Subject: Arc welding robot arm for our hire cells

Hello,

We hire out arc welding cells to fabricators. We want a six-axis arc welding robot arm for them, dressed with wire spool, feeder and torch, and would take 1,000 a year. The cells run two shifts, move every few weeks and are worked by people who don't own them. Arms get driven into fixtures, loose cables get torn off, and everything gets hosed down. Two people with a hoist should have an arm bolted down and running within an hour.

It must carry 6 kg, torch included, with the wrist's centre 1,468 mm from the axis it turns on. That load puts 10 N m on the fourth and fifth axes and 3 N m on the sixth. We need 150 degrees of turn each way on the base, 200 deg/s in the three main axes and 350 deg/s in the wrist. The wire must come back to a taught point within 0.1 mm. We weld at 300 A. Dressed, it may weigh 200 kg. IP56, 0 to 45 °C.

Our plinths are 400 mm wide, and nothing at foot level may overhang their sides. They have four M16 anchors on a 270 mm square and two 12 mm dowels, 200 by 290 mm apart on the diagonal. Our torch mounts take a 62 h7 spigot 6 mm high, eight M4 on 56 mm, and a 4 mm pin on the same circle. Spools have the ISO 544 hub. Our cabinets give 220 V three-phase, 2.5 kW, through two Han 10B plugs, an M8 welding lug, a 16-pole plug and an 8 mm gas hose.

The price aim is €8,000 ex works, without the cabinet. The maker is a foundry and machine shop. It can't grind gear teeth, and it sets at most twelve risers and twelve chills on one casting.

Regards,
Fleet purchasing

---

**What 6 kg at full stretch asks**

The worst hold is the whole arm level. With estimated masses, J2 carries the lower arm (19 kg at 0.30 m), the elbow with its feeder (21 kg at 0.62 m), the forearm (9 kg at 1.0 m), the wrist (4 kg at 1.28 m) and the payload (6 kg at 1.45 m). That is 41.5 kg m × 9.81, about 407 N m. J3 holds about 110 N m in the same way. The wrist's own weight adds about 2 N m to the 10 N m at J5.

J1 lifts nothing but has to swing about 60 kg m². To reach 230 deg/s in 0.35 s it needs 60 × 4.0 / 0.35, about 690 N m.

**A torch cable that is hard to tear off**

The cable could run outside, along the forearm. Laid round a 109 mm wrist, a 24 mm cable winds up 220 mm for 190 degrees of J6, so a slack loop would hang exactly where fixtures are. I run it along the J4 axis instead, through a hollow reducer, an open fork and a hollow flange, where J4 and J6 only twist it.

This sets the layout. The J3 motor and reducer fill the elbow on their own axis, so the J4 line passes 200 mm above that axis, and the feeder sits behind on that line. The lengths are 185 mm from J1 to J2, 615 to J3, then 200 up and 637 forward. The reach is 185 + 615 + √(200² + 637²) = 1,468 mm.

**Holding the arm without a balancer**

A balancer would relieve J2 but adds pivots, weight and cost, and is one more thing for a hirer to hit. A 105:1 cycloidal reducer rated 412 N m (1,029 peak) just holds the arm within its rating. The cables take it a little over, so its life must still be shown. Its 2 kW motor gives 6.4 N m × 104 = 666 N m before losses, so the reducer is the limit. J3 has a 750 W motor: 2.4 × 107, less a fifth, is 205 N m.

Both motors lie on their joint's axis, with the input gear bolted to the shaft. Only the casting centres that gear. In the turret I therefore grind the reducer's and the motor's seats in one holding, concentric within 0.02 mm.

**Turning with ten lines through the middle**

A J1 motor on the axis would leave no way up for the supply. Looped round the 300 mm drum, the lines would need 0.44 m of slack each way at shin height. So the motor stands 86 mm off the axis and drives a hollow reducer through a 24:62 gear pair, 84:1 in all. It gives 310 N m rated and 930 peak.

Ten lines rise through a 48 mm bore. Under the deck they spiral, which leaves 0.7 to 0.9 m of each to take the twist: 168 / 0.7 = 240 degrees per metre at most.

**Wrist drives beside the cable**

- **J4:** a 200 W motor beside the barrel drives the hollow strain-wave reducer by belt, 81:1. It gives 36 N m against about 12.
- **J5:** a 100 W motor is 125 mm long with its shaft, and the fork is 117 mm wide inside, so it can't sit at the wrist. It lies across the forearm's root and drives by a long belt and a reducer, 80:1. It gives 16 N m against about 12.
- **J6:** a second 100 W motor drives a belt, a bevel pair and a spur pair, 41.7:1. The bevels limit it to 7 N m, against 3.

**Gears the shop can't grind**

J1's pair is hobbed, hardened and set on fixed centres, which is the cheap way. Its 0.2 mm of backlash is divided by the reducer: 0.2 / 62 / 32.5 × 1,468 = 0.15 mm at the wrist centre, or 0.19 mm at the contact tip, up to 487 mm further out.

J6 has no reducer behind its gears, and the contact tip stands 75 mm off its axis. With 0.1 mm of play in each mesh, the tip would have 0.33 mm. So the side shaft runs in an eccentric sleeve. Turning it sets the spur pair and sliding it sets the bevels, down to 0.03 mm each and about 0.10 mm at the tip.

**Iron near the floor, aluminium beyond J3**

The base is cast iron, and the turret and lower arm are ductile iron. An aluminium lower arm of the same shape would save about 25 N m at J2 but bend 2.3 times as much. The forearm is the opposite case. Its 5 kg or so of aluminium would be 13 kg in iron, adding about 80 N m to a joint with none to spare. Elbow, forearm, wrist housing and their covers are A356.

At 1,000 a year, and at this price, cored sand castings suit these hollow shapes better than steel dies. The limit on risers and chills means few separate heavy places, so the turret's left flank is cored from the motor's well. Whether twelve of each feed every casting is still to be worked out. The main machined faces have 2.5 mm of stock. The J1 and J2 dust covers are moulded ABS, 3 mm thick. Plates and brackets are laser cut and, where needed, bent.

The reducers' joints hold by friction. Ten M8 at 25 kN on J3's 55 mm circle hold 10 × 25,000 × 0.15 × 0.0275 = 1,030 N m, against a 610 N m peak. A hard steel ring keeps their heads off the aluminium.

**Lines, water and spatter**

The cabinet's lines all connect at the base's rear plate, which keeps the plinth's sides free. Trunks and hoses go up the lower arm in one conduit, and the 70 mm² welding cable is clipped outside it. Slit rubber blocks grip the lines, so they are laid in with their plugs on. The cast covers sit on 1 mm rubber squeezed to 0.8. The J1 motor's well stays open at the harness port, so it drains through the base.

Motors, reducers, bearings, belts, seals, connectors, feeder and torch are bought.

**Building and repairing it**

The J1 reducer goes into the turret, and both go onto the base from above, screwed from below. The lower arm gets its two reducers on the bench and is screwed on from the motor side; the elbow follows in the same way. The forearm joins at J4. The wrist slides into the fork and is held from both sides, J6's gears are set through two slots, and the belts go on. Harness, covers, feeder, spool and torch come last. The encoders' backup cell comes out with its own lid in the rear plate.

**Check against the brief**

- **Payload and wrist loads:** the wrist drives meet theirs (36, 16 and 7 N m against about 12, 12 and 3). J2 needs 99% of its rating at full stretch, on estimated masses and without the cables. Some 5 kg of cables at 0.6 m add 29 N m, and the 436 N m are 6% over. But that rating is for the mean torque over the reducer's life, and it bears 1,029 N m at peaks. The motor holds the arm there with 436 / 104 = 4.2 of its 6.4 N m. So 6 kg at full stretch is to be tested, and J2's mean torque over your two shifts must be shown to stay under 412 N m, or it needs a larger reducer.
- **Reach:** the links give 1,468 mm, and the 1.8 m wire conduit allows it: its ends then stand √(858² + 240² + 81²) = 895 mm apart. It stays missed until the welding cable's bend there is shown to be one that its maker allows.
- **Turn on the base:** the joint turns 168 degrees each way, but 150 already twist the lines by up to 150 / 0.7 = 214 degrees per metre. It isn't shown that their makers allow that.
- **Speeds:** planned at 230 deg/s in the main axes, and 430, 430 and 630 in the wrist. To be tested, because the motors, rated at about 3,000 rpm, must then turn at 3,200 to 5,800. Your own speeds need up to 4,740, which the motors' torque curves must cover.
- **0.1 mm repeat:** missed if a point is approached from both sides, because J1's gear pair alone gives 0.19 mm. From one side, to be tested. Can your programs always do that? If not, it stays missed even with ground gears, because J1's reducer may itself have an arc minute of play, 0.57 mm at the tip. J1 and J6 would then need drives without play.
- **300 A:** the cable carries 355 A continuously at 25 °C, and about 355 × √(40 / 60) = 290 A at 45 °C, for a conductor at 85 °C. Nonstop welding there is missed and needs 95 mm². What is your duty? The torch is rated 350 A; the duty of both is to be tested.
- **Mass:** about 180 kg of your 200, by estimate. Castings, cables and a full spool must be added up to show it.
- **IP56, 0 to 45 °C:** to be tested. The seals cover gears and cable spaces, not the drained well and drum. The motors of J1 to J4, the feeder and the gas valve stand outside them and must be ordered to IP56.
- **Plinth, torch mount, spool hub, cabinet plugs:** met; the foot is 362 mm wide, of 400, the hole patterns, 62 h7 spigot and sockets are those you list, and the 50 mm hub takes 50.5 mm bores.
- **Supply:** 220 V met; 2.5 kW isn't shown, as J1's start alone peaks at 690 × 4.0 = 2.8 kW. The mean over your cycle must be worked out, and the whole tested.
- **One-hour installation, two-shift hire use:** to be tested.
- **Price:** not costed. Sand castings, unground gears and the missing balancer serve it.

These weak spots remain:

- The elbow is bored from two sides, so J3's input gear may stand 0.035 mm off centre, where such reducers ask about 0.03. Both seats must be finished in one holding, as in the turret.
- The welding cable bends to about 3.7 times its diameter with J3 fully folded, an estimate still to be tested. Cracked insulation would bare live copper, so J3's stops must end the fold at the bend the cable's maker allows in motion, which costs some work overhead and behind. Full reach already turns J3 that way by 73 degrees from square (90 less the 17 that 200 in 637 mm makes), so the bend there must be checked first. If it is too tight, the cable needs a longer loop.
- The torch cable takes up to 380 degrees of twist in about 0.95 m when J4 and J6 add up. Unless the torch's maker accepts it, the controller must limit their sum.
- The wire conduit is 1.8 m long, because one of 1.05 m would pull taut at about 50 degrees of forward lean with J3 square. Its ends then stand √(892² + 240² + 541²) = 1,070 mm apart, more than at full reach, where J3 is folded back. Its bigger loop stands out about 0.9 m behind the J1 axis and is to be tested for snagging.

The model that follows doesn't have J3's new stops yet, and they hold up its release.

design.py (build123d, millimetres) builds the pieces and their assembly, and ends with product, the parts list, where each made piece names the folder of its shop programs. Its other words: bodies: what moves as one, the first standing still; joins: how the copies of a body hold; joints: a tree, each at 0 in the pose drawn; couples: gears, screws, belts and cables; cables: drawn only; order: each copy with the way it comes from, and how far; show: about six seconds of the product at work; stands: false if it is held, hung or bolted down; mounted: what a wall, door or bench holds; yearly: how many are made in a year; spec: the ratings, loads, sizes and flows of such a product; drives: what moves each axis; tools: tool points with their payload; tolerances: datums, sizes and fits that matter, by piece. Part 1 of 5:

FILE: design.py
"""Six-axis hollow-wrist arc welding robot, 6 kg payload, 1,468 mm reach, dressed with spool, feeder and torch."""

import math
from bisect import bisect
from collections import namedtuple
from dataclasses import dataclass, replace
from functools import cache
from itertools import accumulate

from build123d import *


# ---------------------------------------------------------------- axes
SHOULDER_X, SHOULDER_Z = 185, 420  # J2 from J1 and from the floor
ARM_LENGTH = 615  # J2 to J3
ELBOW_RISE = 200  # J3 to the J4 line
FOREARM_LENGTH = 637  # J3 to the wrist centre, along J4
FLANGE_FACE = 98  # wrist centre to the tool flange
LEAN, WRIST_BEND = 20, 75

FLOOR = Location()
SHOULDER = Pos(SHOULDER_X, 0, SHOULDER_Z)
ARM = SHOULDER * Rot(0, -LEAN, 0)
ELBOW = ARM * Pos(0, 0, ARM_LENGTH)
FOREARM = ELBOW * Pos(0, 0, ELBOW_RISE)
FORK = FOREARM * Pos(FOREARM_LENGTH, 0, 0)
WRIST = FORK * Rot(0, WRIST_BEND, 0)

# ---------------------------------------------------------------- shop sizes
STOCK = 2.5  # on the machined faces of castings
LEAD = 0.5  # lead-in chamfer of seats and spigots
RUN = 0.1  # diametral play inside bought units
SLIP, PRESS = 0.08, 0.02  # off the reducers' spigots, but for those that centre an input gear; out of the seats of the bearings
DOWEL_LENGTH, MARK_WIDTH = {4: 10, 8: 16}, 3.175
FLUTE = 4.2  # radius, round the head of a cover's screw
GASKET, GASKET_GAP = 1.0, 0.8  # flat rubber, free and squeezed
PITCH = {3: 0.5, 4: 0.7, 5: 0.8, 6: 1.0, 8: 1.25, 10: 1.5, 12: 1.75}
TAP_DRILL = {3: 2.5, 4: 3.3, 5: 4.2, 6: 5.0, 8: 6.8, 10: 8.5, 12: 10.2}
CLEARANCE = {3: 3.4, 4: 4.5, 5: 5.5, 6: 6.6, 8: 9.0, 10: 11.0}
CAP_HEAD = {3: (5.5, 2.5), 4: (7, 3), 5: (8.5, 4), 6: (10, 5), 8: (13, 6), 10: (16, 8)}  # head, key

# ---------------------------------------------------------------- drawing aids
# A feature lies along an axis "x", "y" or "z", between levels on that axis, at a place given in the other two
# coordinates in their natural order: (y, z), (x, z) or (x, y). A way is an axis with its sign.


def spot(axis, level, at=(0, 0)):
    return Vector({"x": (level, *at), "y": (at[0], level, at[1]), "z": (*at, level)}[axis[-1]])


def sign(way):
    return -1 if way[0] == "-" else 1


def opposite(way):
    return "+-"[sign(way) > 0] + way[-1]


def toward(way):
    return spot(way, sign(way))


def sheet(axis, level=0):
    """The sketch plane across an axis."""
    return {"x": Plane.YZ.offset(level), "y": Plane.XZ.offset(-level), "z": Plane.XY.offset(level)}[axis[-1]]


def facing(way, level, at=(0, 0), turn=0):
    """The place of a part whose own z points that way."""
    return Location(Plane(spot(way, level, at), x_dir=sheet(way).x_dir, z_dir=toward(way))) * Rot(0, 0, turn)


def polar(r, angle, at=(0, 0)):
    return at[0] + r * math.cos(math.radians(angle)), at[1] + r * math.sin(math.radians(angle))


def circle_of(d, count, start=0, at=(0, 0)):
    return tuple(polar(d / 2, start + 360 * k / count, at) for k in range(count))


def grid(first, second):
    return tuple((a, b) for a in first for b in second)


def rod(d, axis, a, b, at=(0, 0)):
    return Solid.make_cylinder(d / 2, abs(b - a), Plane(spot(axis, min(a, b), at), x_dir=sheet(axis).x_dir, z_dir=toward(axis[-1])))


def turned(axis, steps, at=(0, 0)):
    """A closed outline of (diameter, level), revolved."""
    corners = [spot(axis, level, (at[0] + d / 2, at[1])) for d, level in steps]
    return Solid.revolve(Face(Wire.make_polygon(corners)), 360, Axis(spot(axis, 0, at), toward(axis[-1])))


def ring(outer, bore, axis, a, b):
    return turned(axis, [(bore, a), (outer, a), (outer, b), (bore, b)])


def tangents(circles, inset=0):
    """An outline that wraps circles (a, b, radius) anticlockwise: a negative radius is a hollow, 0 a corner. Each arc as (centre, radius, from, to)."""
    rings = [(a, b, r - inset) for a, b, r in circles]
    normals = [math.degrees(math.atan2(b1 - b0, a1 - a0) - math.acos((r0 - r1) / math.hypot(a1 - a0, b1 - b0))) for (a0, b0, r0), (a1, b1, r1) in zip(rings, rings[1:] + rings[:1])]
    return [((a, b), r, n0, n0 + (n1 - n0) % 360 - 360 * (r < 0)) for (a, b, r), n0, n1 in zip(rings, normals[-1:] + normals, normals)]


def wrap(circles, inset=0):
    arcs, edges = tangents(circles, inset), []
    for (centre, r, start, end), (after, r1, _, _) in zip(arcs, arcs[1:] + arcs[:1]):
        if r:
            edges.append(Edge.make_three_point_arc(*(polar(r, a, centre) for a in (start, (start + end) / 2, end))))
        edges.append(Edge.make_line(polar(r, end, centre), polar(r1, end, after)))
    return Face(Wire(edges))


def oblong(first, second, r=0):
    (a0, a1), (b0, b1) = sorted(first), sorted(second)
    return (a0 + r, b0 + r, r), (a1 - r, b0 + r, r), (a1 - r, b1 - r, r), (a0 + r, b1 - r, r)


def corners(points):
    return tuple((a, b, 0) for a, b in points)


def pad(outline, axis, a, b, inset=0, edge=0, taper=0):
    """An outline extruded from level a to level b, with draft, and an edge radius at b."""
    face = sheet(axis, a) * (outline if isinstance(outline, Face) else wrap(outline, inset))
    along = spot(axis, b - a)
    solid = Solid.extrude_taper(face if face.normal_at().dot(along) > 0 else -face, along, taper) if taper else Solid.extrude(face, along)
    return solid.fillet(edge, rim(solid, axis, b)) if edge else solid


def block(x, y, z, r=0, axis="z"):
    spans = {"x": x, "y": y, "z": z}
    levels = spans.pop(axis)
    return pad(oblong(*spans.values(), r), axis, *levels)


def rim(shape, axis, level):
    """The edges that lie on a level."""
    return [e for e in shape.edges() if all(abs(e.position_at(t).dot(toward(axis)) - level) < 1e-4 for t in (0, 0.4, 1))]


def cut(*features):
    """Takes solids, holes, seats and grooves out of the part that is being built."""
    add([s for f in features for s in (f.solids() if isinstance(f, (Holes, Seat, Groove)) else [f])], mode=Mode.SUBTRACT)


@dataclass(frozen=True)
class Holes:
    """Holes whose mouths look that way. thread: its depth, d then being its size; sink: (diameter, height) of a counterbore above the level."""
    way: str
    level: float
    points: tuple
    d: float
    depth: float
    through: bool = True
    thread: float = 0
    sink: tuple = ()
    reamed: bool = False

    def solids(self):
        drill = TAP_DRILL[self.d] if self.thread else self.d
        top = [(0, self.sink[1]), (self.sink[0], self.sink[1]), (self.sink[0], 0), (self.d, 0)] if self.sink else [(0, STOCK), (self.d, STOCK)]
        if self.through:
            end = [(self.d, -self.depth), (0, -self.depth)]
        else:
            end = [(self.d, -self.thread), (drill, -self.thread)] * bool(self.thread) + [(drill, -self.depth), (0, -self.depth - drill / 2 * math.tan(math.radians(20)))]
        hole = turned("z", top + end)
        return [hole.moved(facing(self.way, self.level, p)) for p in self.points]

    def shifted(self, a, b):
        return replace(self, points=tuple((p + a, q + b) for p, q in self.points))


@dataclass(frozen=True)
class Seat:
    """A machined round recess whose mouth looks that way. fit: it locates something and has a lead-in."""
    way: str
    level: float
    d: float
    depth: float
    at: tuple = (0, 0)
    fit: bool = True

    @property
    def floor(self):
        return self.level - sign(self.way) * self.depth

    def solids(self):
        mouth = [(self.d + 2 * LEAD, STOCK), (self.d + 2 * LEAD, 0), (self.d, -LEAD)] if self.fit else [(self.d, STOCK)]
        return [turned("z", [(0, STOCK), *mouth, (self.d, -self.depth), (0, -self.depth)]).moved(facing(self.way, self.level, self.at))]

    def core(self, through=False):
        """The recess as cast, with stock on its wall and floor."""
        s = sign(self.way)
        return rod(self.d - 2 * STOCK, self.way, self.level + s * 2 * STOCK, self.floor + s * STOCK * (-2 if through else 1), self.at)


@dataclass(frozen=True)
class Groove:
    """A straight pass of an end mill. As a zero mark, it lines up with its mate on the next link when the axis stands at its zero."""
    way: str
    level: float
    start: tuple
    end: tuple
    depth: float
    width: float = MARK_WIDTH

    def solids(self):
        s, r = sign(self.way), self.width / 2
        return [pad(((*self.start, r), (*self.end, r)), self.way, self.level + s * STOCK, self.level - s * self.depth)]


@dataclass(frozen=True)
class Dowel:
    """Clocks a reducer on a link's face that looks that way. Half of it is pressed into the link."""
    d: float
    way: str
    level: float
    at: tuple

    @property
    def length(self):
        return DOWEL_LENGTH[self.d]

    def reamed(self):
        return Holes(self.way, self.level, (self.at,), self.d, self.length / 2 + 1, False, reamed=True)

    def slip(self):
        return replace(self.reamed(), way=opposite(self.way), d=self.d + RUN, reamed=False)


@dataclass(frozen=True)
class Screws:
    """A pattern of screws whose heads look that way and bear on the level. grip: what they clamp."""
    d: float
    length: float
    way: str
    level: float
    points: tuple
    grip: float
    kind: str = "ISO4762"

    @property
    def joint(self):
        return self.level - sign(self.way) * self.grip

    def clear(self, sink=0, depth=0):
        return Holes(self.way, self.level, self.points, CLEARANCE[self.d], depth or self.grip, sink=(CAP_HEAD[self.d][0] + 1, sink) if sink else ())

    def tapped(self, through=0):
        thread = through or math.ceil(self.length - self.grip + 1.5 * PITCH[self.d])
        return Holes(self.way, self.joint, self.points, self.d, through or math.ceil(thread + 2.5 * PITCH[self.d]), bool(through), thread)

    def threads(self):
        end = self.joint - sign(self.way) * self.tapped().thread
        return [{"male": False, "d": self.d, "pitch": PITCH[self.d], "from": spot(self.way, self.joint, p), "to": spot(self.way, end, p)} for p in self.points]


# Sculpted bodies: rows (x, y0, y1, z0, z1, fullness above, fullness below) lofted along x.
def section(x, y0, y1, z0, z1, above, below):
    y, half, mid, edges = (y0 + y1) / 2, (y1 - y0) / 2, (z0 + z1) / 2, []
    turns = [k * math.pi / 400 for k in range(401)]
    for high, power in ((z1 - mid, above), (z0 - mid, below)):
        rise = [abs(math.sin(t)) ** (2 / power) if 0 < k < 400 else 0 for k, t in enumerate(turns)]
        fine = [Vector(x, y + half * math.copysign(abs(math.cos(t)) ** (2 / power), math.cos(t)), mid + high * r) for t, r in zip(turns, rise)]
        run = [0, *accumulate((b - a).length for a, b in zip(fine, fine[1:]))]
        spots = [(bisect(run, s := run[-1] * k / 12) - 1, s) for k in range(1, 12)]
        points = [fine[0], *(fine[i] + (fine[i + 1] - fine[i]) * ((s - run[i]) / (run[i + 1] - run[i])) for i, s in spots), fine[-1]]
        ways = [Vector(0, 0, way * high).normalized() * (run[-1] / 12) for way in (1, -1)]
        edges.append(Edge.make_spline(points, ways, parameters=list(range(13)), scale=False))
    return Wire(edges)


def even(rows, count):
    """Rows at even steps, on curves that pass through the given ones and never overshoot them."""
    steps = [math.hypot(b[0] - a[0], max(abs(v - u) for u, v in zip(a[1:5], b[1:5]))) for a, b in zip(rows, rows[1:])]
    rates = [[(v - u) / h for u, v in zip(a, b)] for a, b, h in zip(rows, rows[1:], steps)]
    slopes = [rates[0], *([2 * p * q / (p + q) if p * q > 0 else 0 for p, q in zip(a, b)] for a, b in zip(rates, rates[1:])), rates[-1]]
    out = []
    for i in range(count):
        s, k = i * sum(steps) / (count - 1), 0
        while k < len(steps) - 1 and s > steps[k]:
            s, k = s - steps[k], k + 1
        t, h = s / steps[k], steps[k]
        out.append([(1 + 2 * t) * (1 - t) ** 2 * a + t * (1 - t) ** 2 * h * p + t * t * (3 - 2 * t) * b + t * t * (t - 1) * h * q for a, b, p, q in zip(rows[k], rows[k + 1], slopes[k], slopes[k + 1])])
    return out


def sculpted(rows, count=20, at=Plane.XY):
    return Solid.make_loft([at * section(*row) for row in even(rows, count)])


def lid(outline, axis, seam, top, edge, screws, wall=4):
    """A cast cover with stock on its rim, and a flute in its edge for each screw."""
    s = math.copysign(1, top - seam)
    with BuildPart() as shell:
        add(pad(outline, axis, seam - s * STOCK, top, edge=edge, taper=2))
        room = pad(outline, axis, seam - s * STOCK, top - s * wall, inset=wall, edge=edge - wall, taper=2)
        edges = [tuple(wrap(outline).outer_wire().closest_points(Vector(p))[0])[:2] for p in screws.points]
        cut(room.cut(*(pad(((*p, FLUTE + 3), (*e, FLUTE + 3)), axis, seam - s * 4, top, taper=-0.5) for p, e in zip(screws.points, edges))))
        cut(*(pad(((*p, FLUTE), (*e, FLUTE + 0.5)), axis, screws.level, top + s, taper=-0.5) for p, e in zip(screws.points, edges)))
    return shell.part


def gasket(outline, axis, level, screws, window=None, land=5, eye=6.5, corner=1.5, thickness=GASKET, hole=0):
    """Flat rubber, drawn free about the middle of its gap."""
    with BuildSketch() as opening:
        add(wrap(window, corner) if window else wrap(outline, land + corner))
        with Locations(*screws.points):
            Circle(eye + corner, mode=Mode.SUBTRACT)
        offset(amount=corner)
    with BuildPart() as part:
        with BuildSketch(sheet(axis, level)):
            add(wrap(outline))
            add(opening.sketch, mode=Mode.SUBTRACT)
            with Locations(*screws.points):
                Circle((hole or CLEARANCE[screws.d]) / 2, mode=Mode.SUBTRACT)
        extrude(amount=thickness / 2, both=True)
    return part.part


# ================================================================ base
FOOT, FOOT_Z, BOSS_Z = 320, (6, 21), 25
ANCHOR_SQUARE, LUG_X, LUG_Y, DOWEL_Y = 270, 100, 166, 145
DRUM_D, DRUM_TOP, BASE_WALL = 300, 176, 8
BOX_END, BOX_Z = -275, (15, 152)
BOX_SIDE = ((-226, 115, 45), (-135, 165, -55))  # the S bend of each flank
DECK_Z, DECK_D = (62, 82), 176  # carries the J1 reducer
BELLY_D = 226  # opening under the deck
STOP_BLOCK = ((-188, -148), (-10, 10), (BOX_Z[1] - 4, 174))
NAME_PLATE = ((-272, -214), (-144, -54))
THICK_T, PLATE_T, THIN_T = 4.76, 3.04, 1.52  # stock sheet
PASSAGE = oblong((-44, 44), (FOOT_Z[1] + 5, DECK_Z[0] + 2), 10)  # from the box into the drum

ANCHORS = Holes("-z", 0, grid(*[(-ANCHOR_SQUARE / 2, ANCHOR_SQUARE / 2)] * 2), 18, BOSS_Z)  # M16 anchors
ANCHOR_FACES = [Seat("+z", BOSS_Z, 34, 1, p, False) for p in ANCHORS.points]
DOWELS = Holes("-z", 0, ((LUG_X, DOWEL_Y), (-LUG_X, -DOWEL_Y)), 12, BOSS_Z, reamed=True)  # 12 H7
LIFTING = Holes("-z", 0, grid((-LUG_X, LUG_X), (-LUG_Y, LUG_Y)), 12, BOSS_Z, thread=BOSS_Z)  # for M12 eye bolts
J1_SEAT = Seat("+z", DECK_Z[1], 150, 4)
TUBE_SEAT = Seat("+z", J1_SEAT.floor, 76, 4)
TUBE_WAY = Seat("+z", TUBE_SEAT.floor, 58, TUBE_SEAT.floor - DECK_Z[0], fit=False)
BELLY_SEAT = Seat("-z", FOOT_Z[0], 264, 3, fit=False)
J1_CARRIER_SCREWS = Screws(10, 30, "-z", DECK_Z[0], circle_of(120, 9), J1_SEAT.floor - DECK_Z[0])
J1_DOWEL = Dowel(8, "+z", J1_SEAT.floor, polar(60, 20))
J1_BASE_MARK = Groove("+z", STOP_BLOCK[2][1], (STOP_BLOCK[0][0] - 4, 0), (STOP_BLOCK[0][0] + 24, 0), 2)
DRUM_DRAINS = Holes("-z", FOOT_Z[0], grid((0,), (-139, 139)), 10, 77, False)  # from the deck down through the foot
BELLY_SCREWS = Screws(4, 12, "-z", BELLY_SEAT.floor - GASKET_GAP - PLATE_T, circle_of(246, 8, 22.5), GASKET_GAP + PLATE_T)
SITE_EARTH = Holes("+z", BOSS_Z, ((-165, -150),), 5, 11, False, 8)  # for the works' own earth strap
EARTH_AT, EARTH_X, LUG_T = (90, 120), -255, 1  # the earth wire's boss in the box
EARTH_SCREW = Screws(5, 8, "-x", EARTH_X - LUG_T, (EARTH_AT,), LUG_T)
EARTH_FACE = Seat("-x", EARTH_X - STOCK, 20, STOCK, EARTH_AT, False)
PANEL_FACE = BOX_END - GASKET_GAP - THICK_T
PANEL_OUTLINE = oblong((-FOOT / 2, FOOT / 2), BOX_Z, 6)
PANEL_WINDOW = oblong((-143, 143), (BOX_Z[0] + 17, BOX_Z[1] - 17), 12)
PANEL_SCREWS = Screws(5, 12, "-x", PANEL_FACE, grid((-152, -85, 0, 85, 152), (BOX_Z[0] + 8, BOX_Z[1] - 8)), BOX_END - PANEL_FACE)
NAME_SCREWS = Screws(3, 6, "+z", BOX_Z[1] + THIN_T, grid((NAME_PLATE[0][0] + 5, NAME_PLATE[0][1] - 5), (NAME_PLATE[1][0] + 5, NAME_PLATE[1][1] - 5)), THIN_T, "ISO7380")


def box_outline():
    flank = [*BOX_SIDE, (-60, 105, 22)]
    return (*((x, -y, r) for x, y, r in flank), *flank[::-1], (BOX_END - 40, 140, 20), (BOX_END - 40, -140, 20))


@cache
def base_casting():
    half = FOOT / 2
    with BuildPart() as base:
        add(block((-half, half), (-half, half), FOOT_Z, 22))
        add(rod(DRUM_D, "z", FOOT_Z[0], DRUM_TOP + STOCK))
        fillet(base.edges(Select.NEW).group_by(Axis.Z)[-1], 6)
        box = pad(box_outline(), "z", *BOX_Z, edge=5)
        add(box)
        for sx, sy in grid((-1, 1), (-1, 1)):
            add(block((sx * 82, sx * half), (sy * 105, sy * half), (-STOCK, FOOT_Z[0] + 2), 22))
            add(block((sx * 114, sx * half), (sy * 114, sy * half), (FOOT_Z[0], BOSS_Z), 22))
            add(pad(((sx * LUG_X, sy * (DOWEL_Y + 2), 15), (sx * LUG_X, sy * LUG_Y, 15)), "z", -STOCK, BOSS_Z, edge=2))
        add([block(*STOP_BLOCK, 3), pad(((*SITE_EARTH.points[0], 10), (-ANCHOR_SQUARE / 2 - 10, SITE_EARTH.points[0][1], 10)), "z", FOOT_Z[0], BOSS_Z)])
        under_deck = turned("z", [(0, -10), (BELLY_D, -10), (BELLY_D, FOOT_Z[1]), (DRUM_D - 2 * BASE_WALL - 12, FOOT_Z[1]), (DRUM_D - 2 * BASE_WALL, FOOT_Z[1] + 6), (DRUM_D - 2 * BASE_WALL, DECK_Z[0] + 4),
                                  (DRUM_D - 2 * BASE_WALL - 12, DECK_Z[0] + 8), (DECK_D, DECK_Z[0] + 8), (DECK_D - 20, DECK_Z[0] - STOCK), (0, DECK_Z[0] - STOCK)])
        over_deck = turned("z", [(0, DECK_Z[1] + STOCK), (DECK_D - 8, DECK_Z[1] + STOCK), (DECK_D, DECK_Z[1] - 1), (DRUM_D - 2 * BASE_WALL - 12, DECK_Z[1] - 1), (DRUM_D - 2 * BASE_WALL, DECK_Z[1] + 5), (DRUM_D - 2 * BASE_WALL, 200), (0, 200)])
        room = pad(box_outline(), "z", BOX_Z[0] + BASE_WALL, BOX_Z[1] - BASE_WALL, inset=BASE_WALL).cut(rod(DRUM_D, "z", 0, 200), block((-400, BOX_END + 16), (-200, 200), (0, 200)), block((-118, 0), (-200, 200), (0, 200)))
        cut(under_deck, over_deck, TUBE_WAY.core(True), rod(TUBE_WAY.d - 2 * STOCK, "z", TUBE_SEAT.floor, 100))
        cut(room, pad(PANEL_WINDOW, "x", BOX_END - 10, BOX_END + 20), pad(PASSAGE, "x", -170, -110))
        add([rod(20, "z", FOOT_Z[1] - 2, DECK_Z[1] - 4, p) for p in DRUM_DRAINS.points])
        add([rod(16, "x", EARTH_FACE.level, EARTH_X + 15, EARTH_AT), block((EARTH_X + 3, EARTH_X + 15), (EARTH_AT[0] - 4, EARTH_AT[0] + 4), (EARTH_AT[1], BOX_Z[1] - 2))])
        cut(block((-400, BOX_END - STOCK), (-200, 200), (0, 200)))
    return base.part


def make_base():
    with BuildPart() as base:
        add(base_casting())
        add(block((BOX_END, 200), (-200, 200), (0, DRUM_TOP)), mode=Mode.INTERSECT)
        cut(rod(DECK_D, "z", DECK_Z[1], DECK_Z[1] + 5), rod(DECK_D, "z", DECK_Z[0] - 5, DECK_Z[0]))
        cut(J1_SEAT, TUBE_SEAT, TUBE_WAY, BELLY_SEAT, EARTH_FACE, *ANCHOR_FACES, J1_DOWEL.reamed(), J1_BASE_MARK, DRUM_DRAINS)
        cut(ANCHORS, DOWELS, LIFTING, J1_CARRIER_SCREWS.clear(), BELLY_SCREWS.tapped(FOOT_Z[1] - BELLY_SEAT.floor), PANEL_SCREWS.tapped(), NAME_SCREWS.tapped(), SITE_EARTH, EARTH_SCREW.tapped())
    return base.part


# ================================================================ turret
SKIRT_Z, TURRET_WALL, HEAD_R = DRUM_TOP + 2, 8, 94
CHEEK_Y = (-40, 50)
# The bowl, by height: z, rear x, front x. It is 300 wide and ends in the round head about J2.
BOWL = ((SKIRT_Z, -149, 149), (210, -147, 171), (245, -75, 204), (283, 25, 234), (323, 64, 257), (375, 85, 274), (SHOULDER_Z, SHOULDER_X - HEAD_R, SHOULDER_X + HEAD_R))
SCOOPS = {-1: (318, (-70, 230), (-165, 201)), 1: (352, (84, 270), (165, 206))}  # each side: where the flat cheek ends, then (y, z) down to the skirt
TOWER = ((-120, -44, 42), (-30, 14, 100), (112, 5, 38), (-30, -12, 98), (-120, 44, 42))  # round the J1 motor
TOWER_TILT = 8
TOWER_DECK = Pos(0, 0, 294) * Rot(0, -TOWER_TILT, 0)
WELL = oblong((-153, 34), (-70, 70), 30)
J1_MOTOR_AT, J1_MOTOR_Z = (-86, 0), 190
J1_MOTOR_PAD = oblong((J1_MOTOR_AT[0] - 57, J1_MOTOR_AT[0] + 57), (-57, 57), 16)
RING_D, RING_Z, GEAR_ROOM_D, GEAR_ROOM_Z = 228, 128, 150, 168  # holds the J1 reducer's case
RIB = ((118, 322, 10), (148, 234, 10), (174, 246, 10), (148, 322, 10))
NOSE = ((156, 188), (-13, 13), (164, 226))
J2_STOP_LUGS = (((154, 264, 15), (170, 270, 15)), ((90, 318, 13), (92, 328, 11)))
SPOOL_PAD = ((-58, 74), (148, 170), (186, 278))
LEDGE = ((-160, 2), (-143, -124), (184, 208))
LEDGE_FACE = ((-180, 199, 16), (-4, 199, 16))
PORT = ((-100, 236, 20), (-46, 236, 20))  # the harness leaves here
J2_COVER_SEAT_D = 182
J2_MOTOR_Y = 16
HEAD = (SHOULDER_X, SHOULDER_Z)

J1_CASE_SEAT = Seat("-z", RING_Z, 182, 18)
J1_BEARING_SEAT = Seat("-z", GEAR_ROOM_Z, 85, 10)  # H7: the 6813 is pressed on the input gear, and its outer ring, whose load stands still, slides in
J1_RELIEF = Seat("-z", J1_BEARING_SEAT.floor, 79, 1, fit=False)  # the shoulder touches the outer ring only
J1_SEAL_SEAT = Seat("-z", J1_RELIEF.floor, 68, 7)
J1_CAP_SEAT = Seat("-z", J1_SEAL_SEAT.floor, 64, 1.5, fit=False)  # for the flange of the tube's cap
J1_TUBE_WAY = Seat("-z", J1_CAP_SEAT.floor, 60, J1_MOTOR_Z + STOCK - J1_CAP_SEAT.floor)
J1_MOTOR_SEAT = Seat("+z", J1_MOTOR_Z, 95, 5, J1_MOTOR_AT)
J1_PINION_ROOM = Seat("+z", J1_MOTOR_SEAT.floor, 58, 38, J1_MOTOR_AT, False)
J2_RECESS = Seat("-y", CHEEK_Y[0], 164, 22, HEAD, False)
J2_CARRIER_SEAT = Seat("-y", J2_RECESS.floor, 116, 4, HEAD)
J2_SEAL_SEAT = Seat("-y", J2_CARRIER_SEAT.floor, 47, 7, HEAD)
J2_MOTOR_SEAT = Seat("+y", J2_MOTOR_Y, 110, 14, HEAD)
J2_SHAFT_WAY = Seat("-y", J2_SEAL_SEAT.floor, 38, J2_MOTOR_SEAT.floor - J2_SEAL_SEAT.floor, HEAD, False)
J2_MOTOR_ROOM = oblong((SHOULDER_X - 70, SHOULDER_X + 70), (SHOULDER_Z - 70, SHOULDER_Z + 70), 33)
J1_CASE_SCREWS = Screws(8, 35, "-z", RING_Z - 20, circle_of(204, 8, 22.5), 20)
J1_MOTOR_SCREWS = Screws(8, 25, "+z", J1_MOTOR_Z + 12, circle_of(130, 4, 45, J1_MOTOR_AT), 12)
WELL_FLOOR = J1_MOTOR_Z + STOCK
FLANK_POCKET, FLANK_DROP = ((-75, -6), (60, 108), (J1_MOTOR_Z + 4, 240)), 5  # cored from the well, so that the left flank is no lump; its roof is lowered to keep the wall
LEAD_POST, LEAD_POST_Z = ((4, 38, 7), (4, 66, 7)), 234  # carries the clamp of the J1 and J2 motors' leads
CLAMP_SCREWS = Screws(5, 20, "+z", LEAD_POST_Z + 12, grid((4,), (38, 52)), 12)
WELL_DRAINS = Holes("-z", SKIRT_Z, grid((-112,), (-61, 61)), 10, WELL_FLOOR - SKIRT_Z)  # into the base's drum
J1_GREASE_PORTS = Holes("+z", WELL_FLOOR, grid((-20,), (-48, 48)), 8, 28, False, 10)  # fill and vent
J2_CARRIER_SCREWS = Screws(10, 30, "+y", J2_MOTOR_SEAT.floor, circle_of(88, 9, 30, HEAD), J2_MOTOR_SEAT.floor - J2_CARRIER_SEAT.floor)
J2_MOTOR_SCREWS = Screws(8, 25, "+y", J2_MOTOR_Y + 12, circle_of(145, 4, 45, HEAD), 12)
J2_DOWEL = Dowel(8, "-y", J2_CARRIER_SEAT.floor, polar(44, 210, HEAD))
# Grease goes in at the arm's hub, through the reducer, and out at the top of the head.
J2_GREASE_WAY = Holes("-y", J2_CARRIER_SEAT.floor, (polar(46, 90, HEAD),), 6, 11, False)
J2_GREASE_OUTLET = Holes("+z", SHOULDER_Z + HEAD_R, ((SHOULDER_X, -6),), 8, 50, False, 12)
TURRET_MARKS = {"J1": Groove("-z", 185, (-166, 0), (-161.5, 0), 8), "J2": Groove("-y", CHEEK_Y[0], polar(HEAD_R + 2, 0, HEAD), polar(HEAD_R - 8, 0, HEAD), 4)}
COVER_FOOT = 5
J2_COVER_SCREWS = Screws(4, 12, "+y", CHEEK_Y[1] + COVER_FOOT, circle_of(166, 4, 0, HEAD), COVER_FOOT)
J1_COVER_SCREWS = Screws(4, 12, "+z", COVER_FOOT, grid((-118, -10), (-76.5, 76.5)), COVER_FOOT)  # on the tower's deck
BRACKET_T = 6.35
SPOOL_SCREWS = Screws(10, 20, "+y", SPOOL_PAD[1][1] + BRACKET_T, grid((-43, 59), (203, 262)), BRACKET_T)
LEDGE_SCREWS = Screws(6, 12, "-y", LEDGE[1][0] - THICK_T, grid((-147, -13), (196,)), THICK_T)


def bowl(inset=0):
    rows = list(BOWL[:-1])
    if inset:
        rows = [(z, x0 + 1.6 * inset, x1 - 1.3 * inset) for z, x0, x1 in rows]
    else:
        rows += [(SHOULDER_Z + HEAD_R * math.sin(a), SHOULDER_X - HEAD_R * math.cos(a), SHOULDER_X + HEAD_R * math.cos(a)) for a in map(math.radians, (0, 12, 24, 36, 48, 58, 68, 76, 83))]
    half = DRUM_D / 2 - 1 - inset
    return sculpted([(z, -half, half, -x1, -x0, 2, 2) for z, x0, x1 in rows], 14 if inset else 32, Plane((0, 0, 0), x_dir=(0, 0, 1), z_dir=(-1, 0, 0)))


def scoop(side, deeper=0):
    flat, middle, end = SCOOPS[side]
    y = CHEEK_Y[side > 0] - side * deeper
    points = [(y, flat), (middle[0] - 0.7 * side * deeper, middle[1] - 0.7 * deeper), (end[0], end[1] - deeper)]
    curve = Edge.make_spline(points, [(0, -1), (side, -0.18)])
    return pad(Face(Wire([curve, *Wire.make_polygon([points[-1], (end[0], 560), (y, 560), points[0]], close=False).edges()])), "x", -260, 320)


def tower():
    """Flared at its foot, cut off by the sloping deck."""
    flare = ((185, 24), (204, 12), (218, 5), (236, 1), (262, 0), (290, -0.5), (330, -1))
    skin = Solid.make_loft([(sheet("z", z) * wrap([(x + out * (x < -100), y, r + out * (x < 100)) for x, y, r in TOWER])).outer_wire() for z, out in flare])
    return skin.cut(block((-300, 300), (-200, 200), (STOCK, 200)).moved(TOWER_DECK))


@cache
def turret_casting():
    (x0, x1), (y0, y1), (z0, z1) = SPOOL_PAD
    with BuildPart() as turret:
        add(bowl())
        cut(scoop(-1), scoop(1))
        fillet(turret.edges(Select.NEW), 5)
        add(pad(RIB, "y", -34, -58, edge=7))
        fillet(turret.edges(Select.NEW), 6)
        add(tower())
        add([rod(180, "y", CHEEK_Y[1] - 5, CHEEK_Y[1] + STOCK, HEAD), rod(RING_D, "z", RING_Z - STOCK, SKIRT_Z + 3), rod(76, "z", RING_Z + 12, SKIRT_Z + 3, J1_MOTOR_AT)])
        add([block(*NOSE, 9), block((135, 170), NOSE[1], (SKIRT_Z + 1, 215))])
        add([pad(J2_STOP_LUGS[0], "y", -45, -80, edge=7), pad(J2_STOP_LUGS[1], "y", -20, -74, edge=6)])
        add([block((x0, x1), (y0, y1 + STOCK), (z0, z1), 8, "y"), *(pad(corners(((60, z0 + 10), (y0 + 4, z0 + 10), (y0 + 4, z1 - 14), (60, z1 - 4))), "x", x, x + 10) for x in (x0 + 4, x1 - 14))])
        add([block(LEDGE[0], (LEDGE[1][0] - STOCK, LEDGE[1][1]), LEDGE[2], 9, "y"), pad(corners(((-152, -132), (-20, -132), (-20, -40), (-138, -40))), "z", LEDGE[2][0] + 2, LEDGE[2][0] + 12)])
        add(pad(oblong((-128, -14), (204, 268), 14), "y", -70, -91, edge=3))  # frame of the port
        inside = bowl(TURRET_WALL).cut(scoop(-1, TURRET_WALL), scoop(1, TURRET_WALL), rod(184, "y", -100, 100, HEAD))
        cut(inside & block((10, 300), (-80, 100), (J1_MOTOR_Z + 4, 345)), inside.moved(Pos(0, 0, -FLANK_DROP)) & block(*FLANK_POCKET, 8))
        cut(pad(WELL, "z", WELL_FLOOR, 300).cut(block((-300, 300), (-200, 200), (-20, 200)).moved(TOWER_DECK)), pad(WELL, "z", -30, 10, inset=2).moved(TOWER_DECK) & pad(WELL, "z", 200, 400))
        cut(pad(PORT, "y", -100, -60), pad(corners(((-46, -90), (-6, -70), (-6, -60), (-46, -60))), "z", 220, 254), pad(J2_MOTOR_ROOM, "y", J2_MOTOR_Y + STOCK, 70), block((146, 176), (J2_MOTOR_Y + STOCK, 42), (312, 366), 6), block((150, 175), (30, 60), (341, 366), 6, "y"))
        add(pad(LEAD_POST, "z", J1_MOTOR_Z, LEAD_POST_Z))
        cut(J1_CASE_SEAT.core(), pad(Face(Wire.make_circle(85)), "z", RING_Z, GEAR_ROOM_Z - STOCK, edge=6), rod(J1_TUBE_WAY.d - 2 * STOCK, "z", 160, 200), rod(J1_PINION_ROOM.d - 2 * STOCK, "z", J1_PINION_ROOM.floor + STOCK, 200, J1_MOTOR_AT))
        cut(J2_RECESS.core(), J2_MOTOR_SEAT.core(), rod(J2_SHAFT_WAY.d - 2 * STOCK, "y", -30, 20, HEAD))
    return turret.part


def make_turret():
    with BuildPart() as turret:
        add(turret_casting())
        cut(rod(RING_D + 20, "z", RING_Z - 5, RING_Z), rod(GEAR_ROOM_D, "z", GEAR_ROOM_Z - 5, GEAR_ROOM_Z), rod(J2_COVER_SEAT_D, "y", CHEEK_Y[1], CHEEK_Y[1] + 5, HEAD))
        cut(block((-200, 200), (SPOOL_PAD[1][1], 200), (150, 300)), pad(LEDGE_FACE, "y", -160, LEDGE[1][0]), block((-200, 42), (-120, 120), (0, 5)).moved(TOWER_DECK))
        cut(pad(J1_MOTOR_PAD, "z", J1_MOTOR_Z, J1_MOTOR_Z + 5), pad(J2_MOTOR_ROOM, "y", J2_MOTOR_Y, J2_MOTOR_Y + 5, inset=1))
        cut(J1_CASE_SEAT, J1_BEARING_SEAT, J1_RELIEF, J1_SEAL_SEAT, J1_CAP_SEAT, J1_TUBE_WAY, J1_MOTOR_SEAT, J1_PINION_ROOM, J2_RECESS, J2_CARRIER_SEAT, J2_SEAL_SEAT, J2_MOTOR_SEAT, J2_SHAFT_WAY)
        cut(J1_CASE_SCREWS.tapped(), J1_MOTOR_SCREWS.tapped(), J2_CARRIER_SCREWS.clear(), J2_MOTOR_SCREWS.tapped(), J2_COVER_SCREWS.tapped(), SPOOL_SCREWS.tapped(22), LEDGE_SCREWS.tapped())
        cut(CLAMP_SCREWS.tapped(), J1_GREASE_PORTS, WELL_DRAINS, J2_DOWEL.reamed(), J2_GREASE_WAY, J2_GREASE_OUTLET, *TURRET_MARKS.values())
        cut(*(hole.moved(TOWER_DECK) for hole in J1_COVER_SCREWS.tapped().solids()))
    return turret.part


# ================================================================ lower arm
ARM_WALL, TOP = 6, (0, ARM_LENGTH)
ARM_OUTLINE = ((0, 0, 76), (-420, 65, 500), (500, 455, -455), (0, ARM_LENGTH, 65), (230, 555, 300), (-1255, 260, -1200))
# By length: z, y of the inner face, y of the crown's edges, y of the crown, x of the crown.
ARM_BOW = ((-90, -62, -100, -102, 0), (0, -62, -100, -104, 0), (100, -66, -110, -124, 6), (200, -77, -132, -153, 6), (300, -85, -143, -167, 2), (400, -82, -137, -162, -6),
           (500, -71, -119, -138, -10), (560, -66, -107, -116, -8), (ARM_LENGTH, -66, -103, -107, 0), (700, -66, -102, -104, 0))
HUB_Y, TOP_HUB_Y = -100, -102  # floors of the two scoops
TOP_DISC_D, TOP_DISC_Y, DISC_HOLLOW_D = 76, TOP_HUB_Y - 10, 56  # the raised disc on the J3 hub is cored out from the seat
ARM_SCOOPS = (((0, 0, 66), (5, 128, 40)), ((-9, 520, 35), (0, ARM_LENGTH, 55)))
ARM_WINDOWS = ((6, 198, 62), (-10, 457, 56))
# The core narrows toward each hub and ends in round corners, so that the scoops' lips stand on solid cheeks
ARM_CORE = ((-34, 83, 12), (0, 0, -75), (40, 80, 12), (90, 190, 0), (60, 490, 0), (26, 544, 10), (*TOP, -65), (-40, 551, 10), (-80, 500, 0), (-80, 210, 0))
J2_FACE_Y, J3_FACE_Y = CHEEK_Y[0] - 2, -50
J2_STOP_BOSS, J2_STOP_X = (-85, 138), (72, 84)
J2_REAR_BOSS, J2_REAR_X = (-69, 90), (-52, -84)  # meets the turret's rear lug 8 degrees past the range
J3_STOP_R, ARM_STOPS, ELBOW_STOPS = 86, (-68, -122), (29, 71)  # angles about J3
J2_CASE_SEAT = Seat("+y", J2_FACE_Y, 130, 44)
J3_CASE_SEAT = Seat("+y", J3_FACE_Y, 110, 42, TOP)
J2_CASE_SCREWS = Screws(6, 25, "+y", J2_FACE_Y + 16, circle_of(145, 16, 11.25), 16)
J3_CASE_SCREWS = Screws(5, 20, "+y", J3_FACE_Y + 12, circle_of(123, 16, 11.25), 12)
GREASE_PORTS = (Holes("-y", HUB_Y, ((4, -50),), 8, 16, thread=16), Holes("-y", TOP_HUB_Y, ((-6, ARM_LENGTH + 46),), 8, 12, thread=12))
CASE_DOWELS = {"J2": Dowel(4, "+y", J2_FACE_Y, (0, 72.5)), "J3": Dowel(4, "+y", J3_FACE_Y, (0, 61.5))}  # they only clock the cases, whose screws carry the torque
ARM_MARKS = (Groove("+y", J2_FACE_Y, (88, 0), (84, 0), 10), Groove("+y", J3_FACE_Y, (-75, ARM_LENGTH), (-71, ARM_LENGTH), 10))
CLIP_T, CLIP_REACH, CLIP_LIFT = 1.2, 9, 0.33
CONDUIT_D, WELD_D = 28, 18  # the sleeve round the harness; the welding cable, 70 mm2
# Clips: x and z of the cable, y of the boss, cable diameter. The tab lies toward +x.
CLIPS = ((6, 198, -159, WELD_D), (-7, 455, -159, WELD_D), (5, 92, -106, CONDUIT_D), (-12, 538, -106, CONDUIT_D), (4, 134, -104, CONDUIT_D), (-13, 508, -106, CONDUIT_D))
CLIP_SCREWS = [Screws(5, 8, "-y", y - 2 * CLIP_T, ((x + d / 2 + CLIP_REACH, z),), 2 * CLIP_T) for x, z, y, d in CLIPS]


def arm_slab(inset=0):
    """The bowed inner face and the crowned outer face."""
    def across(z, inner, edge, crown, x):
        a, b = (x - 95, crown + (edge - crown) * 2.4 + inset, z), (x + 95, crown + (edge - crown) * 2.4 + inset, z)
        return Wire([Edge.make_spline([a, (x, crown + inset, z), b]), *Wire.make_polygon([b, (x + 95, inner - inset, z), (x - 95, inner - inset, z), a], close=False).edges()])
    return Solid.make_loft([across(*row) for row in even(ARM_BOW, 17)])


@cache
def arm_casting():
    with BuildPart() as arm:
        add(pad(ARM_OUTLINE, "y", -30, -190))
        add(arm_slab(), mode=Mode.INTERSECT)
        fillet([e for e in arm.edges() if e.bounding_box().size.X + e.bounding_box().size.Z > 1], 5)
        cut(pad(ARM_SCOOPS[0], "y", -190, HUB_Y, edge=3), pad(ARM_SCOOPS[1], "y", -190, TOP_HUB_Y, edge=3))
        room = pad(ARM_OUTLINE, "y", -30, -190, inset=ARM_WALL) & arm_slab(ARM_WALL)
        cut(room & pad(ARM_CORE, "y", -30, -190))
        cut(*(rod(d, "y", -100, -50, (x, z)) for x, z, d in ARM_WINDOWS))
        add([turned("y", [(0, J2_FACE_Y + STOCK), (166, J2_FACE_Y + STOCK), (168, -44), (168, -52), (164, -57), (148, -67), (0, -67)]), pad(Face(Wire.make_circle(36)), "y", HUB_Y + 2, HUB_Y - 3, edge=2)])
        add([turned("y", [(0, J3_FACE_Y + STOCK), (140, J3_FACE_Y + STOCK), (142, -52), (142, -60), (138, -64), (126, -71), (0, -71)], TOP), pad(Face(Wire.make_circle(TOP_DISC_D / 2)).moved(Pos(*TOP)), "y", TOP_HUB_Y + 2, TOP_DISC_Y, edge=5)])
        add([pad(Face(Wire.make_circle(9)).moved(Pos(*polar(J3_STOP_R, a, TOP))), "y", -70, J3_FACE_Y - 2, edge=3) for a in ARM_STOPS])
        add([pad(Face(Wire.make_circle(13)).moved(Pos(*at)), "x", *span, edge=2) for at, span in ((J2_STOP_BOSS, J2_STOP_X), (J2_REAR_BOSS, J2_REAR_X))])
        add([rod(16, "y", s.joint, root, s.points[0]) for s, root in zip(CLIP_SCREWS, (-146, -146, -68, -70, -72, -74))])
        cut(J2_CASE_SEAT.core(), J3_CASE_SEAT.core())
        floor, roof = J3_CASE_SEAT.floor, TOP_DISC_Y + ARM_WALL
        cut(turned("y", [(0, J3_FACE_Y), (TOP_DISC_D, J3_FACE_Y), (TOP_DISC_D, floor), (DISC_HOLLOW_D, roof), (0, roof)], TOP))
    return arm.part


def make_lower_arm():
    with BuildPart() as arm:
        add(arm_casting())
        cut(rod(180, "y", J2_FACE_Y, -30), rod(146, "y", J3_FACE_Y, -30, TOP))
        cut(J2_CASE_SEAT, J3_CASE_SEAT, CASE_DOWELS["J2"].reamed(), CASE_DOWELS["J3"].reamed().shifted(*TOP), *ARM_MARKS)
        cut(J2_CASE_SCREWS.tapped(), J3_CASE_SCREWS.tapped().shifted(*TOP), *GREASE_PORTS, *(s.tapped() for s in CLIP_SCREWS))
    return arm.part


# ================================================================ elbow
CHEEK_HALF, BARREL_D, BARREL_X = 48, 140, (14, 180)
LINE = (0, ELBOW_RISE)  # the J4 line
ELBOW_CHEEK = ((0, 0, 76), (335, -66, -262), (165, 200, 30), (50, 200, 28), (-32, 138, -58))
J4_MOTOR_AT, J4_MOTOR_X = (104, ELBOW_RISE), 37
J4_MOTOR_PAD = oblong((J4_MOTOR_AT[0] - 31, J4_MOTOR_AT[0] + 31), (ELBOW_RISE - 31, ELBOW_RISE + 31), 6)
BELT_CASE = ((0, ELBOW_RISE, BARREL_D / 2 + 0.5), (*J4_MOTOR_AT, 48))
LEAD_BOX, LEAD_BOX_Y = oblong((68, 166), (124, 272), 44), -110
FEEDER_EAR = ((-124, -82), (-4, 12), (-16, 62))
OUTLET_AT = (66, 86)
J3_MOTOR_Y = 28
J3_RECESS = Seat("-y", -CHEEK_HALF, 138, 18, fit=False)
J3_CARRIER_SEAT = Seat("-y", J3_RECESS.floor, 94, 4)
J3_SEAL_SEAT = Seat("-y", J3_CARRIER_SEAT.floor, 35, 7)
J3_MOTOR_ROOM = Seat("+y", CHEEK_HALF, 124, CHEEK_HALF - J3_MOTOR_Y, fit=False)
J3_MOTOR_SEAT = Seat("+y", J3_MOTOR_Y, 70, 36)
J3_SHAFT_WAY = Seat("-y", J3_SEAL_SEAT.floor, 30, J3_MOTOR_SEAT.floor - J3_SEAL_SEAT.floor)  # bored with the carrier's seat; the motor's seat is centred on it
J4_SEAT = Seat("+x", 74, 100, 4, LINE)
J4_SEAL_SEAT = Seat("+x", BARREL_X[1], 132, 8, LINE)
J4_BACK = Seat("-x", 51.5, 100, 2.5, LINE, False)
J4_SHAFT_WAY = Seat("-x", J4_BACK.floor, 76, J4_SEAT.floor - J4_BACK.floor, LINE, False)
J4_MOTOR_SEAT = Seat("+x", J4_MOTOR_X, 52, 10, J4_MOTOR_AT, False)  # the motor slides 0.75 each way on its M4 screws to tension the belt
OUTLET_SEAT = Seat("+y", CHEEK_HALF + 3, 30, 12, OUTLET_AT, False)
WASHER_RING = (69, 36)
J3_CARRIER_SCREWS = Screws(8, 35, "+y", J3_MOTOR_SEAT.floor + PLATE_T, circle_of(55, 10, 18), J3_MOTOR_SEAT.floor + PLATE_T - J3_CARRIER_SEAT.floor)
J3_CARRIER_HOLES = replace(J3_CARRIER_SCREWS, level=J3_MOTOR_SEAT.floor, grip=J3_CARRIER_SCREWS.grip - PLATE_T).clear()
J3_DOWEL = Dowel(8, "-y", J3_CARRIER_SEAT.floor, (39, 0))
J3_GREASE_WAY = Holes("-y", J3_CARRIER_SEAT.floor, ((-37, 0),), 6, 11, False)
J3_GREASE_OUTLET = Holes("-x", -ELBOW_CHEEK[0][2], ((-17.5, 0),), 8, 41, False, 12)
ELBOW_MARKS = {"J3": Groove("-y", -CHEEK_HALF, (-80, 0), (-74, 0), 10), "J4": Groove("+y", BARREL_D / 2, (BARREL_X[1] + 6, ELBOW_RISE), (BARREL_X[1] - 10, ELBOW_RISE), 1.5)}

J3_MOTOR_SCREWS = Screws(6, 20, "+y", J3_MOTOR_Y + 8, circle_of(90, 4, 45), 8)
J4_CASE_SCREWS = Screws(5, 25, "-x", J4_BACK.floor, circle_of(88, 12, 15, LINE), J4_SEAT.floor - J4_BACK.floor)
J4_MOTOR_SCREWS = Screws(4, 16, "+x", J4_MOTOR_X + 7, circle_of(70, 4, 45, J4_MOTOR_AT), 7, "ISO7380")
LID_GRIP = 8
REAR_SCREWS = Screws(4, 16, "-x", BARREL_X[0] - LID_GRIP, (*(polar(64, a, LINE) for a in (80, 150, 210, 280)), *(polar(41.5, a, J4_MOTOR_AT) for a in (-78, 0, 78))), LID_GRIP)
LEAD_BOX_SCREWS = Screws(4, 16, "-y", LEAD_BOX_Y - LID_GRIP, ((157, 234), (157, 164), (124, 263), (118, 133), (85, 250), (77, 204)), LID_GRIP)
OUTLET_SCREWS = Screws(4, 12, "+y", OUTLET_SEAT.level + 5, circle_of(50, 3, 90, OUTLET_AT), 5)
OUTLET_BOSS_D, OUTLET_BOSS_Y = 8, 37  # bosses in the neck keep these screws' holes blind
FEEDER_BRACKET_T = BRACKET_T
EAR_SCREWS = Screws(8, 20, "+y", FEEDER_EAR[1][1] + FEEDER_BRACKET_T, grid((-103,), (-2, 23, 48)), FEEDER_BRACKET_T)
TOP_BARS, TOP_BAR_Z = (60, 129), 288  # for the user's own equipment
TOP_HOLES = Holes("+z", TOP_BAR_Z, grid(TOP_BARS, (-26, 26)), 6, 14, False, 10)
J4_LEAD_WAY = (104, 127, 26)  # a cored window beside the reducer, wide enough for the wrist's plugs: diameters, half height
J4_LANES = tuple(polar(57.5, a, LINE) for a in (160, 200))  # gas and the feeder's cable; the wrist's leads lie between them
PLUG_AT, PLUG_Y = (134, ELBOW_RISE), -80  # in the lead box
PLUG_SCREWS = Screws(4, 12, "-y", PLUG_Y - 4, grid(PLUG_AT[:1], (ELBOW_RISE - 24, ELBOW_RISE + 24)), 4)
BOND_AT = (112, 243)  # the elbow's earth boss
BOND_SCREW = replace(EARTH_SCREW, way="-y", level=PLUG_Y - LUG_T, points=(BOND_AT,))
BOND_FACE = replace(EARTH_FACE, way="-y", level=PLUG_Y - STOCK, at=BOND_AT)


def lead_box(inset=0):
    """Grows out of the barrel toward the cable side."""
    (x0, z0, r), _, (x1, z1, _), _ = LEAD_BOX
    root = oblong((x0 - r - 2, x1 + r + 2), (z0 - r + 16, z1 + r - 8), r)
    return Solid.make_loft([(sheet("y", y) * wrap(outline, inset)).outer_wire() for y, outline in ((-4, root), (LEAD_BOX_Y - STOCK, LEAD_BOX))], True)


def duct(inset=0):
    """Takes the motor leads from the box down into the neck."""
    side = ((-24, 104, 22), (-24, 150, 22), (-80, 150, 22))
    solid = pad(side, "x", 70 + inset, 120 - inset, inset=inset)
    return solid.fillet(18 - inset, rim(solid, "x", 70 + inset) + rim(solid, "x", 120 - inset))


@cache
def elbow_casting():
    x0, x1 = BARREL_X
    with BuildPart() as elbow:
        add(pad(ELBOW_CHEEK, "y", -CHEEK_HALF, CHEEK_HALF, edge=22))
        fillet(rim(elbow.part, "y", -CHEEK_HALF), 8)
        add(rod(BARREL_D, "x", x0 - 40, x1 + 70, LINE))
        fillet(elbow.edges(Select.NEW), 16)
        add(lead_box())
        fillet(elbow.edges(Select.NEW), 10)
        add(duct())
        fillet(elbow.edges(Select.NEW), 8)
        cut(block((x1 + STOCK, 300), (-100, 100), (0, 300)), block((-60, x0 + 4), (-100, 100), (112, 300)))
        add(pad(BELT_CASE, "x", x0 - STOCK, J4_MOTOR_X, edge=4))
        add(pad(J4_MOTOR_PAD, "x", J4_MOTOR_X - 4, J4_MOTOR_X + STOCK))
        add([pad(((x, -27, 9), (x, 27, 9)), "z", ELBOW_RISE + 45, TOP_BAR_Z + STOCK) for x in TOP_BARS])
        add([block((FEEDER_EAR[0][0], -60), (FEEDER_EAR[1][0], FEEDER_EAR[1][1] - 2), FEEDER_EAR[2], 12, "y").cut(block((-70, 0), (-20, 20), (56, 70))), block(FEEDER_EAR[0], (0, FEEDER_EAR[1][1] + STOCK), FEEDER_EAR[2], 12, "y")])
        add([pad(Face(Wire.make_circle(10)).moved(Pos(*polar(J3_STOP_R, a))), "y", -30, -63, edge=3) for a in ELBOW_STOPS])
        add(turned("y", [(0, 30), (76, 30), (68, OUTLET_SEAT.level + STOCK), (0, OUTLET_SEAT.level + STOCK)], OUTLET_AT))
        barrel = rod(BARREL_D, "x", -50, 250, LINE)
        neck = pad(ELBOW_CHEEK, "y", -40, 39, inset=8, edge=14).cut(barrel, rod(104, "y", -60, 60), rod(152, "y", -60, -18), rod(140, "y", 19, 60), block((160, 300), (-60, 60), (0, 300)), block((-60, 40), (-60, 60), (110, 300)), block((-100, 300), (-60, 60), (150, 300)))
        cut(neck.cut(rod(18, "x", J3_GREASE_OUTLET.level, 0, J3_GREASE_OUTLET.points[0]), *(rod(OUTLET_BOSS_D, "y", OUTLET_BOSS_Y, CHEEK_HALF, p) for p in OUTLET_SCREWS.points)))
        cut(lead_box(6).cut(barrel, block((0, 200), (-48, 0), (100, 300)), *(rod(13, "y", -130, LEAD_BOX_Y + 18, p) for p in LEAD_BOX_SCREWS.points)))
        add([rod(13, "y", BOND_FACE.level, -49, BOND_AT), *(rod(14, "y", PLUG_Y, -62, p) for p in PLUG_SCREWS.points)])
        cut(duct(6).cut(rod(BARREL_D + 2, "x", -50, 250, LINE)))
        cut(rod(127, "x", J4_SEAT.level + STOCK, x1 + 10, LINE), block((78, 104), (-80, -52), (ELBOW_RISE - 27, ELBOW_RISE + 27), 6, "y"), rod(J4_SHAFT_WAY.d - 2 * STOCK, "x", 40, 90, LINE))
        bosses = [rod(13, "x", 0, 60, p) for p in REAR_SCREWS.points]
        cut(pad(BELT_CASE, "x", 0, J4_MOTOR_SEAT.floor, inset=6).cut(*bosses), rod(127, "x", 20, J4_BACK.level, LINE).cut(*bosses), J4_MOTOR_SEAT.core(True))
        inner, outer, half = J4_LEAD_WAY
        cut(ring(outer, inner, "x", 45, 80).moved(Pos(0, *LINE)) & block((40, 90), (-70, 0), (ELBOW_RISE - half, ELBOW_RISE + half)))
        cut(J3_RECESS.core(), rod(J3_MOTOR_ROOM.d, "y", J3_MOTOR_Y + STOCK, 60), J3_MOTOR_SEAT.core(), rod(J3_SHAFT_WAY.d - 2 * STOCK, "y", -40, 10), OUTLET_SEAT.core(True))
    return elbow.part


def make_elbow():
    x0, x1 = BARREL_X
    with BuildPart() as elbow:
        add(elbow_casting())
        cut(block((x1, 200), (-100, 100), (50, 300)), pad(BELT_CASE, "x", x0 - 5, x0, inset=-1), block((0, 200), (-130, LEAD_BOX_Y), (100, 300)), block((0, 200), (-50, 50), (TOP_BAR_Z, 300)))
        cut(block((J4_MOTOR_X, J4_MOTOR_X + 5), (72.5, 150), (160, 240)), block((-130, -81), (FEEDER_EAR[1][1], 20), (-20, 66)), rod(72, "y", OUTLET_SEAT.level, 60, OUTLET_AT))
        cut(rod(J3_MOTOR_ROOM.d - 2, "y", J3_MOTOR_Y, J3_MOTOR_Y + 5), rod(112, "x", J4_SEAT.level, J4_SEAT.level + 5, LINE))
        cut(J3_RECESS, J3_CARRIER_SEAT, J3_SEAL_SEAT, J3_MOTOR_SEAT, J3_SHAFT_WAY, J4_SEAT, J4_SEAL_SEAT, J4_BACK, J4_SHAFT_WAY, J4_MOTOR_SEAT, OUTLET_SEAT, BOND_FACE)
        cut(J3_DOWEL.reamed(), J3_GREASE_WAY, J3_GREASE_OUTLET, *ELBOW_MARKS.values())
        cut(J3_CARRIER_HOLES, J3_MOTOR_SCREWS.tapped(), J4_CASE_SCREWS.clear(), J4_MOTOR_SCREWS.tapped(J4_MOTOR_SEAT.depth), REAR_SCREWS.tapped(), LEAD_BOX_SCREWS.tapped(), OUTLET_SCREWS.tapped(), EAR_SCREWS.tapped(16), TOP_HOLES, PLUG_SCREWS.tapped(), BOND_SCREW.tapped())
    return elbow.part


REAR_TOP, TORCH_WAY = -18, Seat("-x", -18, 48, 4, LINE, False)
FEEDER_WAYS = Holes("-x", REAR_TOP, tuple(polar(44, a, LINE) for a in (155, 205)), 14, TORCH_WAY.depth)  # gas and the feeder's cable
LEAD_COVER_TOP = -168
SPOUT = Location(Plane((72, -160, 135), z_dir=(-0.4, -0.25, -0.88), x_dir=(0.88, 0, -0.4)))  # its mouth
SPOUT_D, SPOUT_BORE = 44, 34


@cache
def rear_cover_casting():
    return lid(BELT_CASE, "x", BARREL_X[0] - GASKET_GAP, REAR_TOP, 12, REAR_SCREWS)


def make_rear_cover():
    with BuildPart() as cover:
        add(rear_cover_casting())
        cut(block((BARREL_X[0] - GASKET_GAP, 30), (-100, 200), (100, 300)), TORCH_WAY, FEEDER_WAYS, REAR_SCREWS.clear())
    return cover.part


@cache
def lead_cover_casting():
    seam = LEAD_BOX_Y - GASKET_GAP
    with BuildPart() as cover:
        add(lid(LEAD_BOX, "y", seam, LEAD_COVER_TOP, 24, LEAD_BOX_SCREWS))
        add(rod(SPOUT_D, "z", -62, 0).moved(SPOUT).cut(pad(LEAD_BOX, "y", seam + STOCK, LEAD_COVER_TOP + 2, inset=2, edge=22, taper=2)))
        cut(turned("z", [(0, -58), (CONDUIT_D + 2, -58), (CONDUIT_D + 2, -18), (SPOUT_BORE, -14), (SPOUT_BORE, 5), (0, 5)]).moved(SPOUT))
    return cover.part


def make_lead_cover():
    with BuildPart() as cover:
        add(lead_cover_casting())
        cut(block((0, 200), (LEAD_BOX_Y - GASKET_GAP, -100), (100, 300)), LEAD_BOX_SCREWS.clear())
    return cover.part


# ================================================================ forearm
SEAM_Y, FORK_HALF, COVER_Y = 74, 58.5, 97
TIP = (FOREARM_LENGTH, 0)
BEAM = ((TIP[0] + 2, 0, 52), (365, -1016, 1100), (250, 62, 17), (254, -24, 21), (415, -419, -400))
NECK_X, NECK_D, ROOT_X = 128, 120, BARREL_X[1] + 2  # the neck inside the elbow
BELLY = ((ROOT_X, -69, 69, -69, 69, 2, 2), (202, -69.5, 69.5, -70.5, 71, 2.1, 2.1), (220, -72, 72, -71, 76, 3, 2.4), (238, -73, 73, -70, 78, 4.5, 2.7), (266, -73, 73, -66, 77, 4.5, 2.9), (310, -73, 73, -52, 70, 3, 3.4), (370, -72, 72, -35, 60, 3, 4), (430, -71, 71, -24, 50, 3, 4), (480, -69, 69, -18, 40, 3, 4))
HOLLOW = ((ROOT_X + 2, -53, 53, -53, 53, 2, 2), (194, -61, 61, -62, 62, 2, 2), (204, -62, 62, -63, 64, 2.2, 2.1), (220, -65, 65, -64, 69, 3, 2.4), (232, -66, 66, -63, 71, 4, 2.6))  # in the root
SLOT = ((288, 0, 35), (375, -235, -200), *((x, s * (FORK_HALF - 30), 30) for x, s in ((540, -1), (720, -1), (720, 1), (540, 1))), (375, 235, -200))
BAY_X, BAY_Z = (244, 362), (24, 72)  # the wrist motors lie across here, above the torch cable
LEAD_WAY = oblong((-24, 24), (BAY_Z[0], BAY_Z[0] + 18), 6)  # from the root into the bay
TORCH_WALL_X, BAY_UNDER = (247, 253), BAY_Z[0] - 5  # where the torch cable leaves the root, under the bay's floor
# The cable turns in a lip seal, and bears on a bush right beside the lip. Both seats are bored in one set-up, and the seal traps the bush's flange
TORCH_CABLE_D, TORCH_SEAL_WIDTH, GUIDE_FLANGE = 24, 7, 2
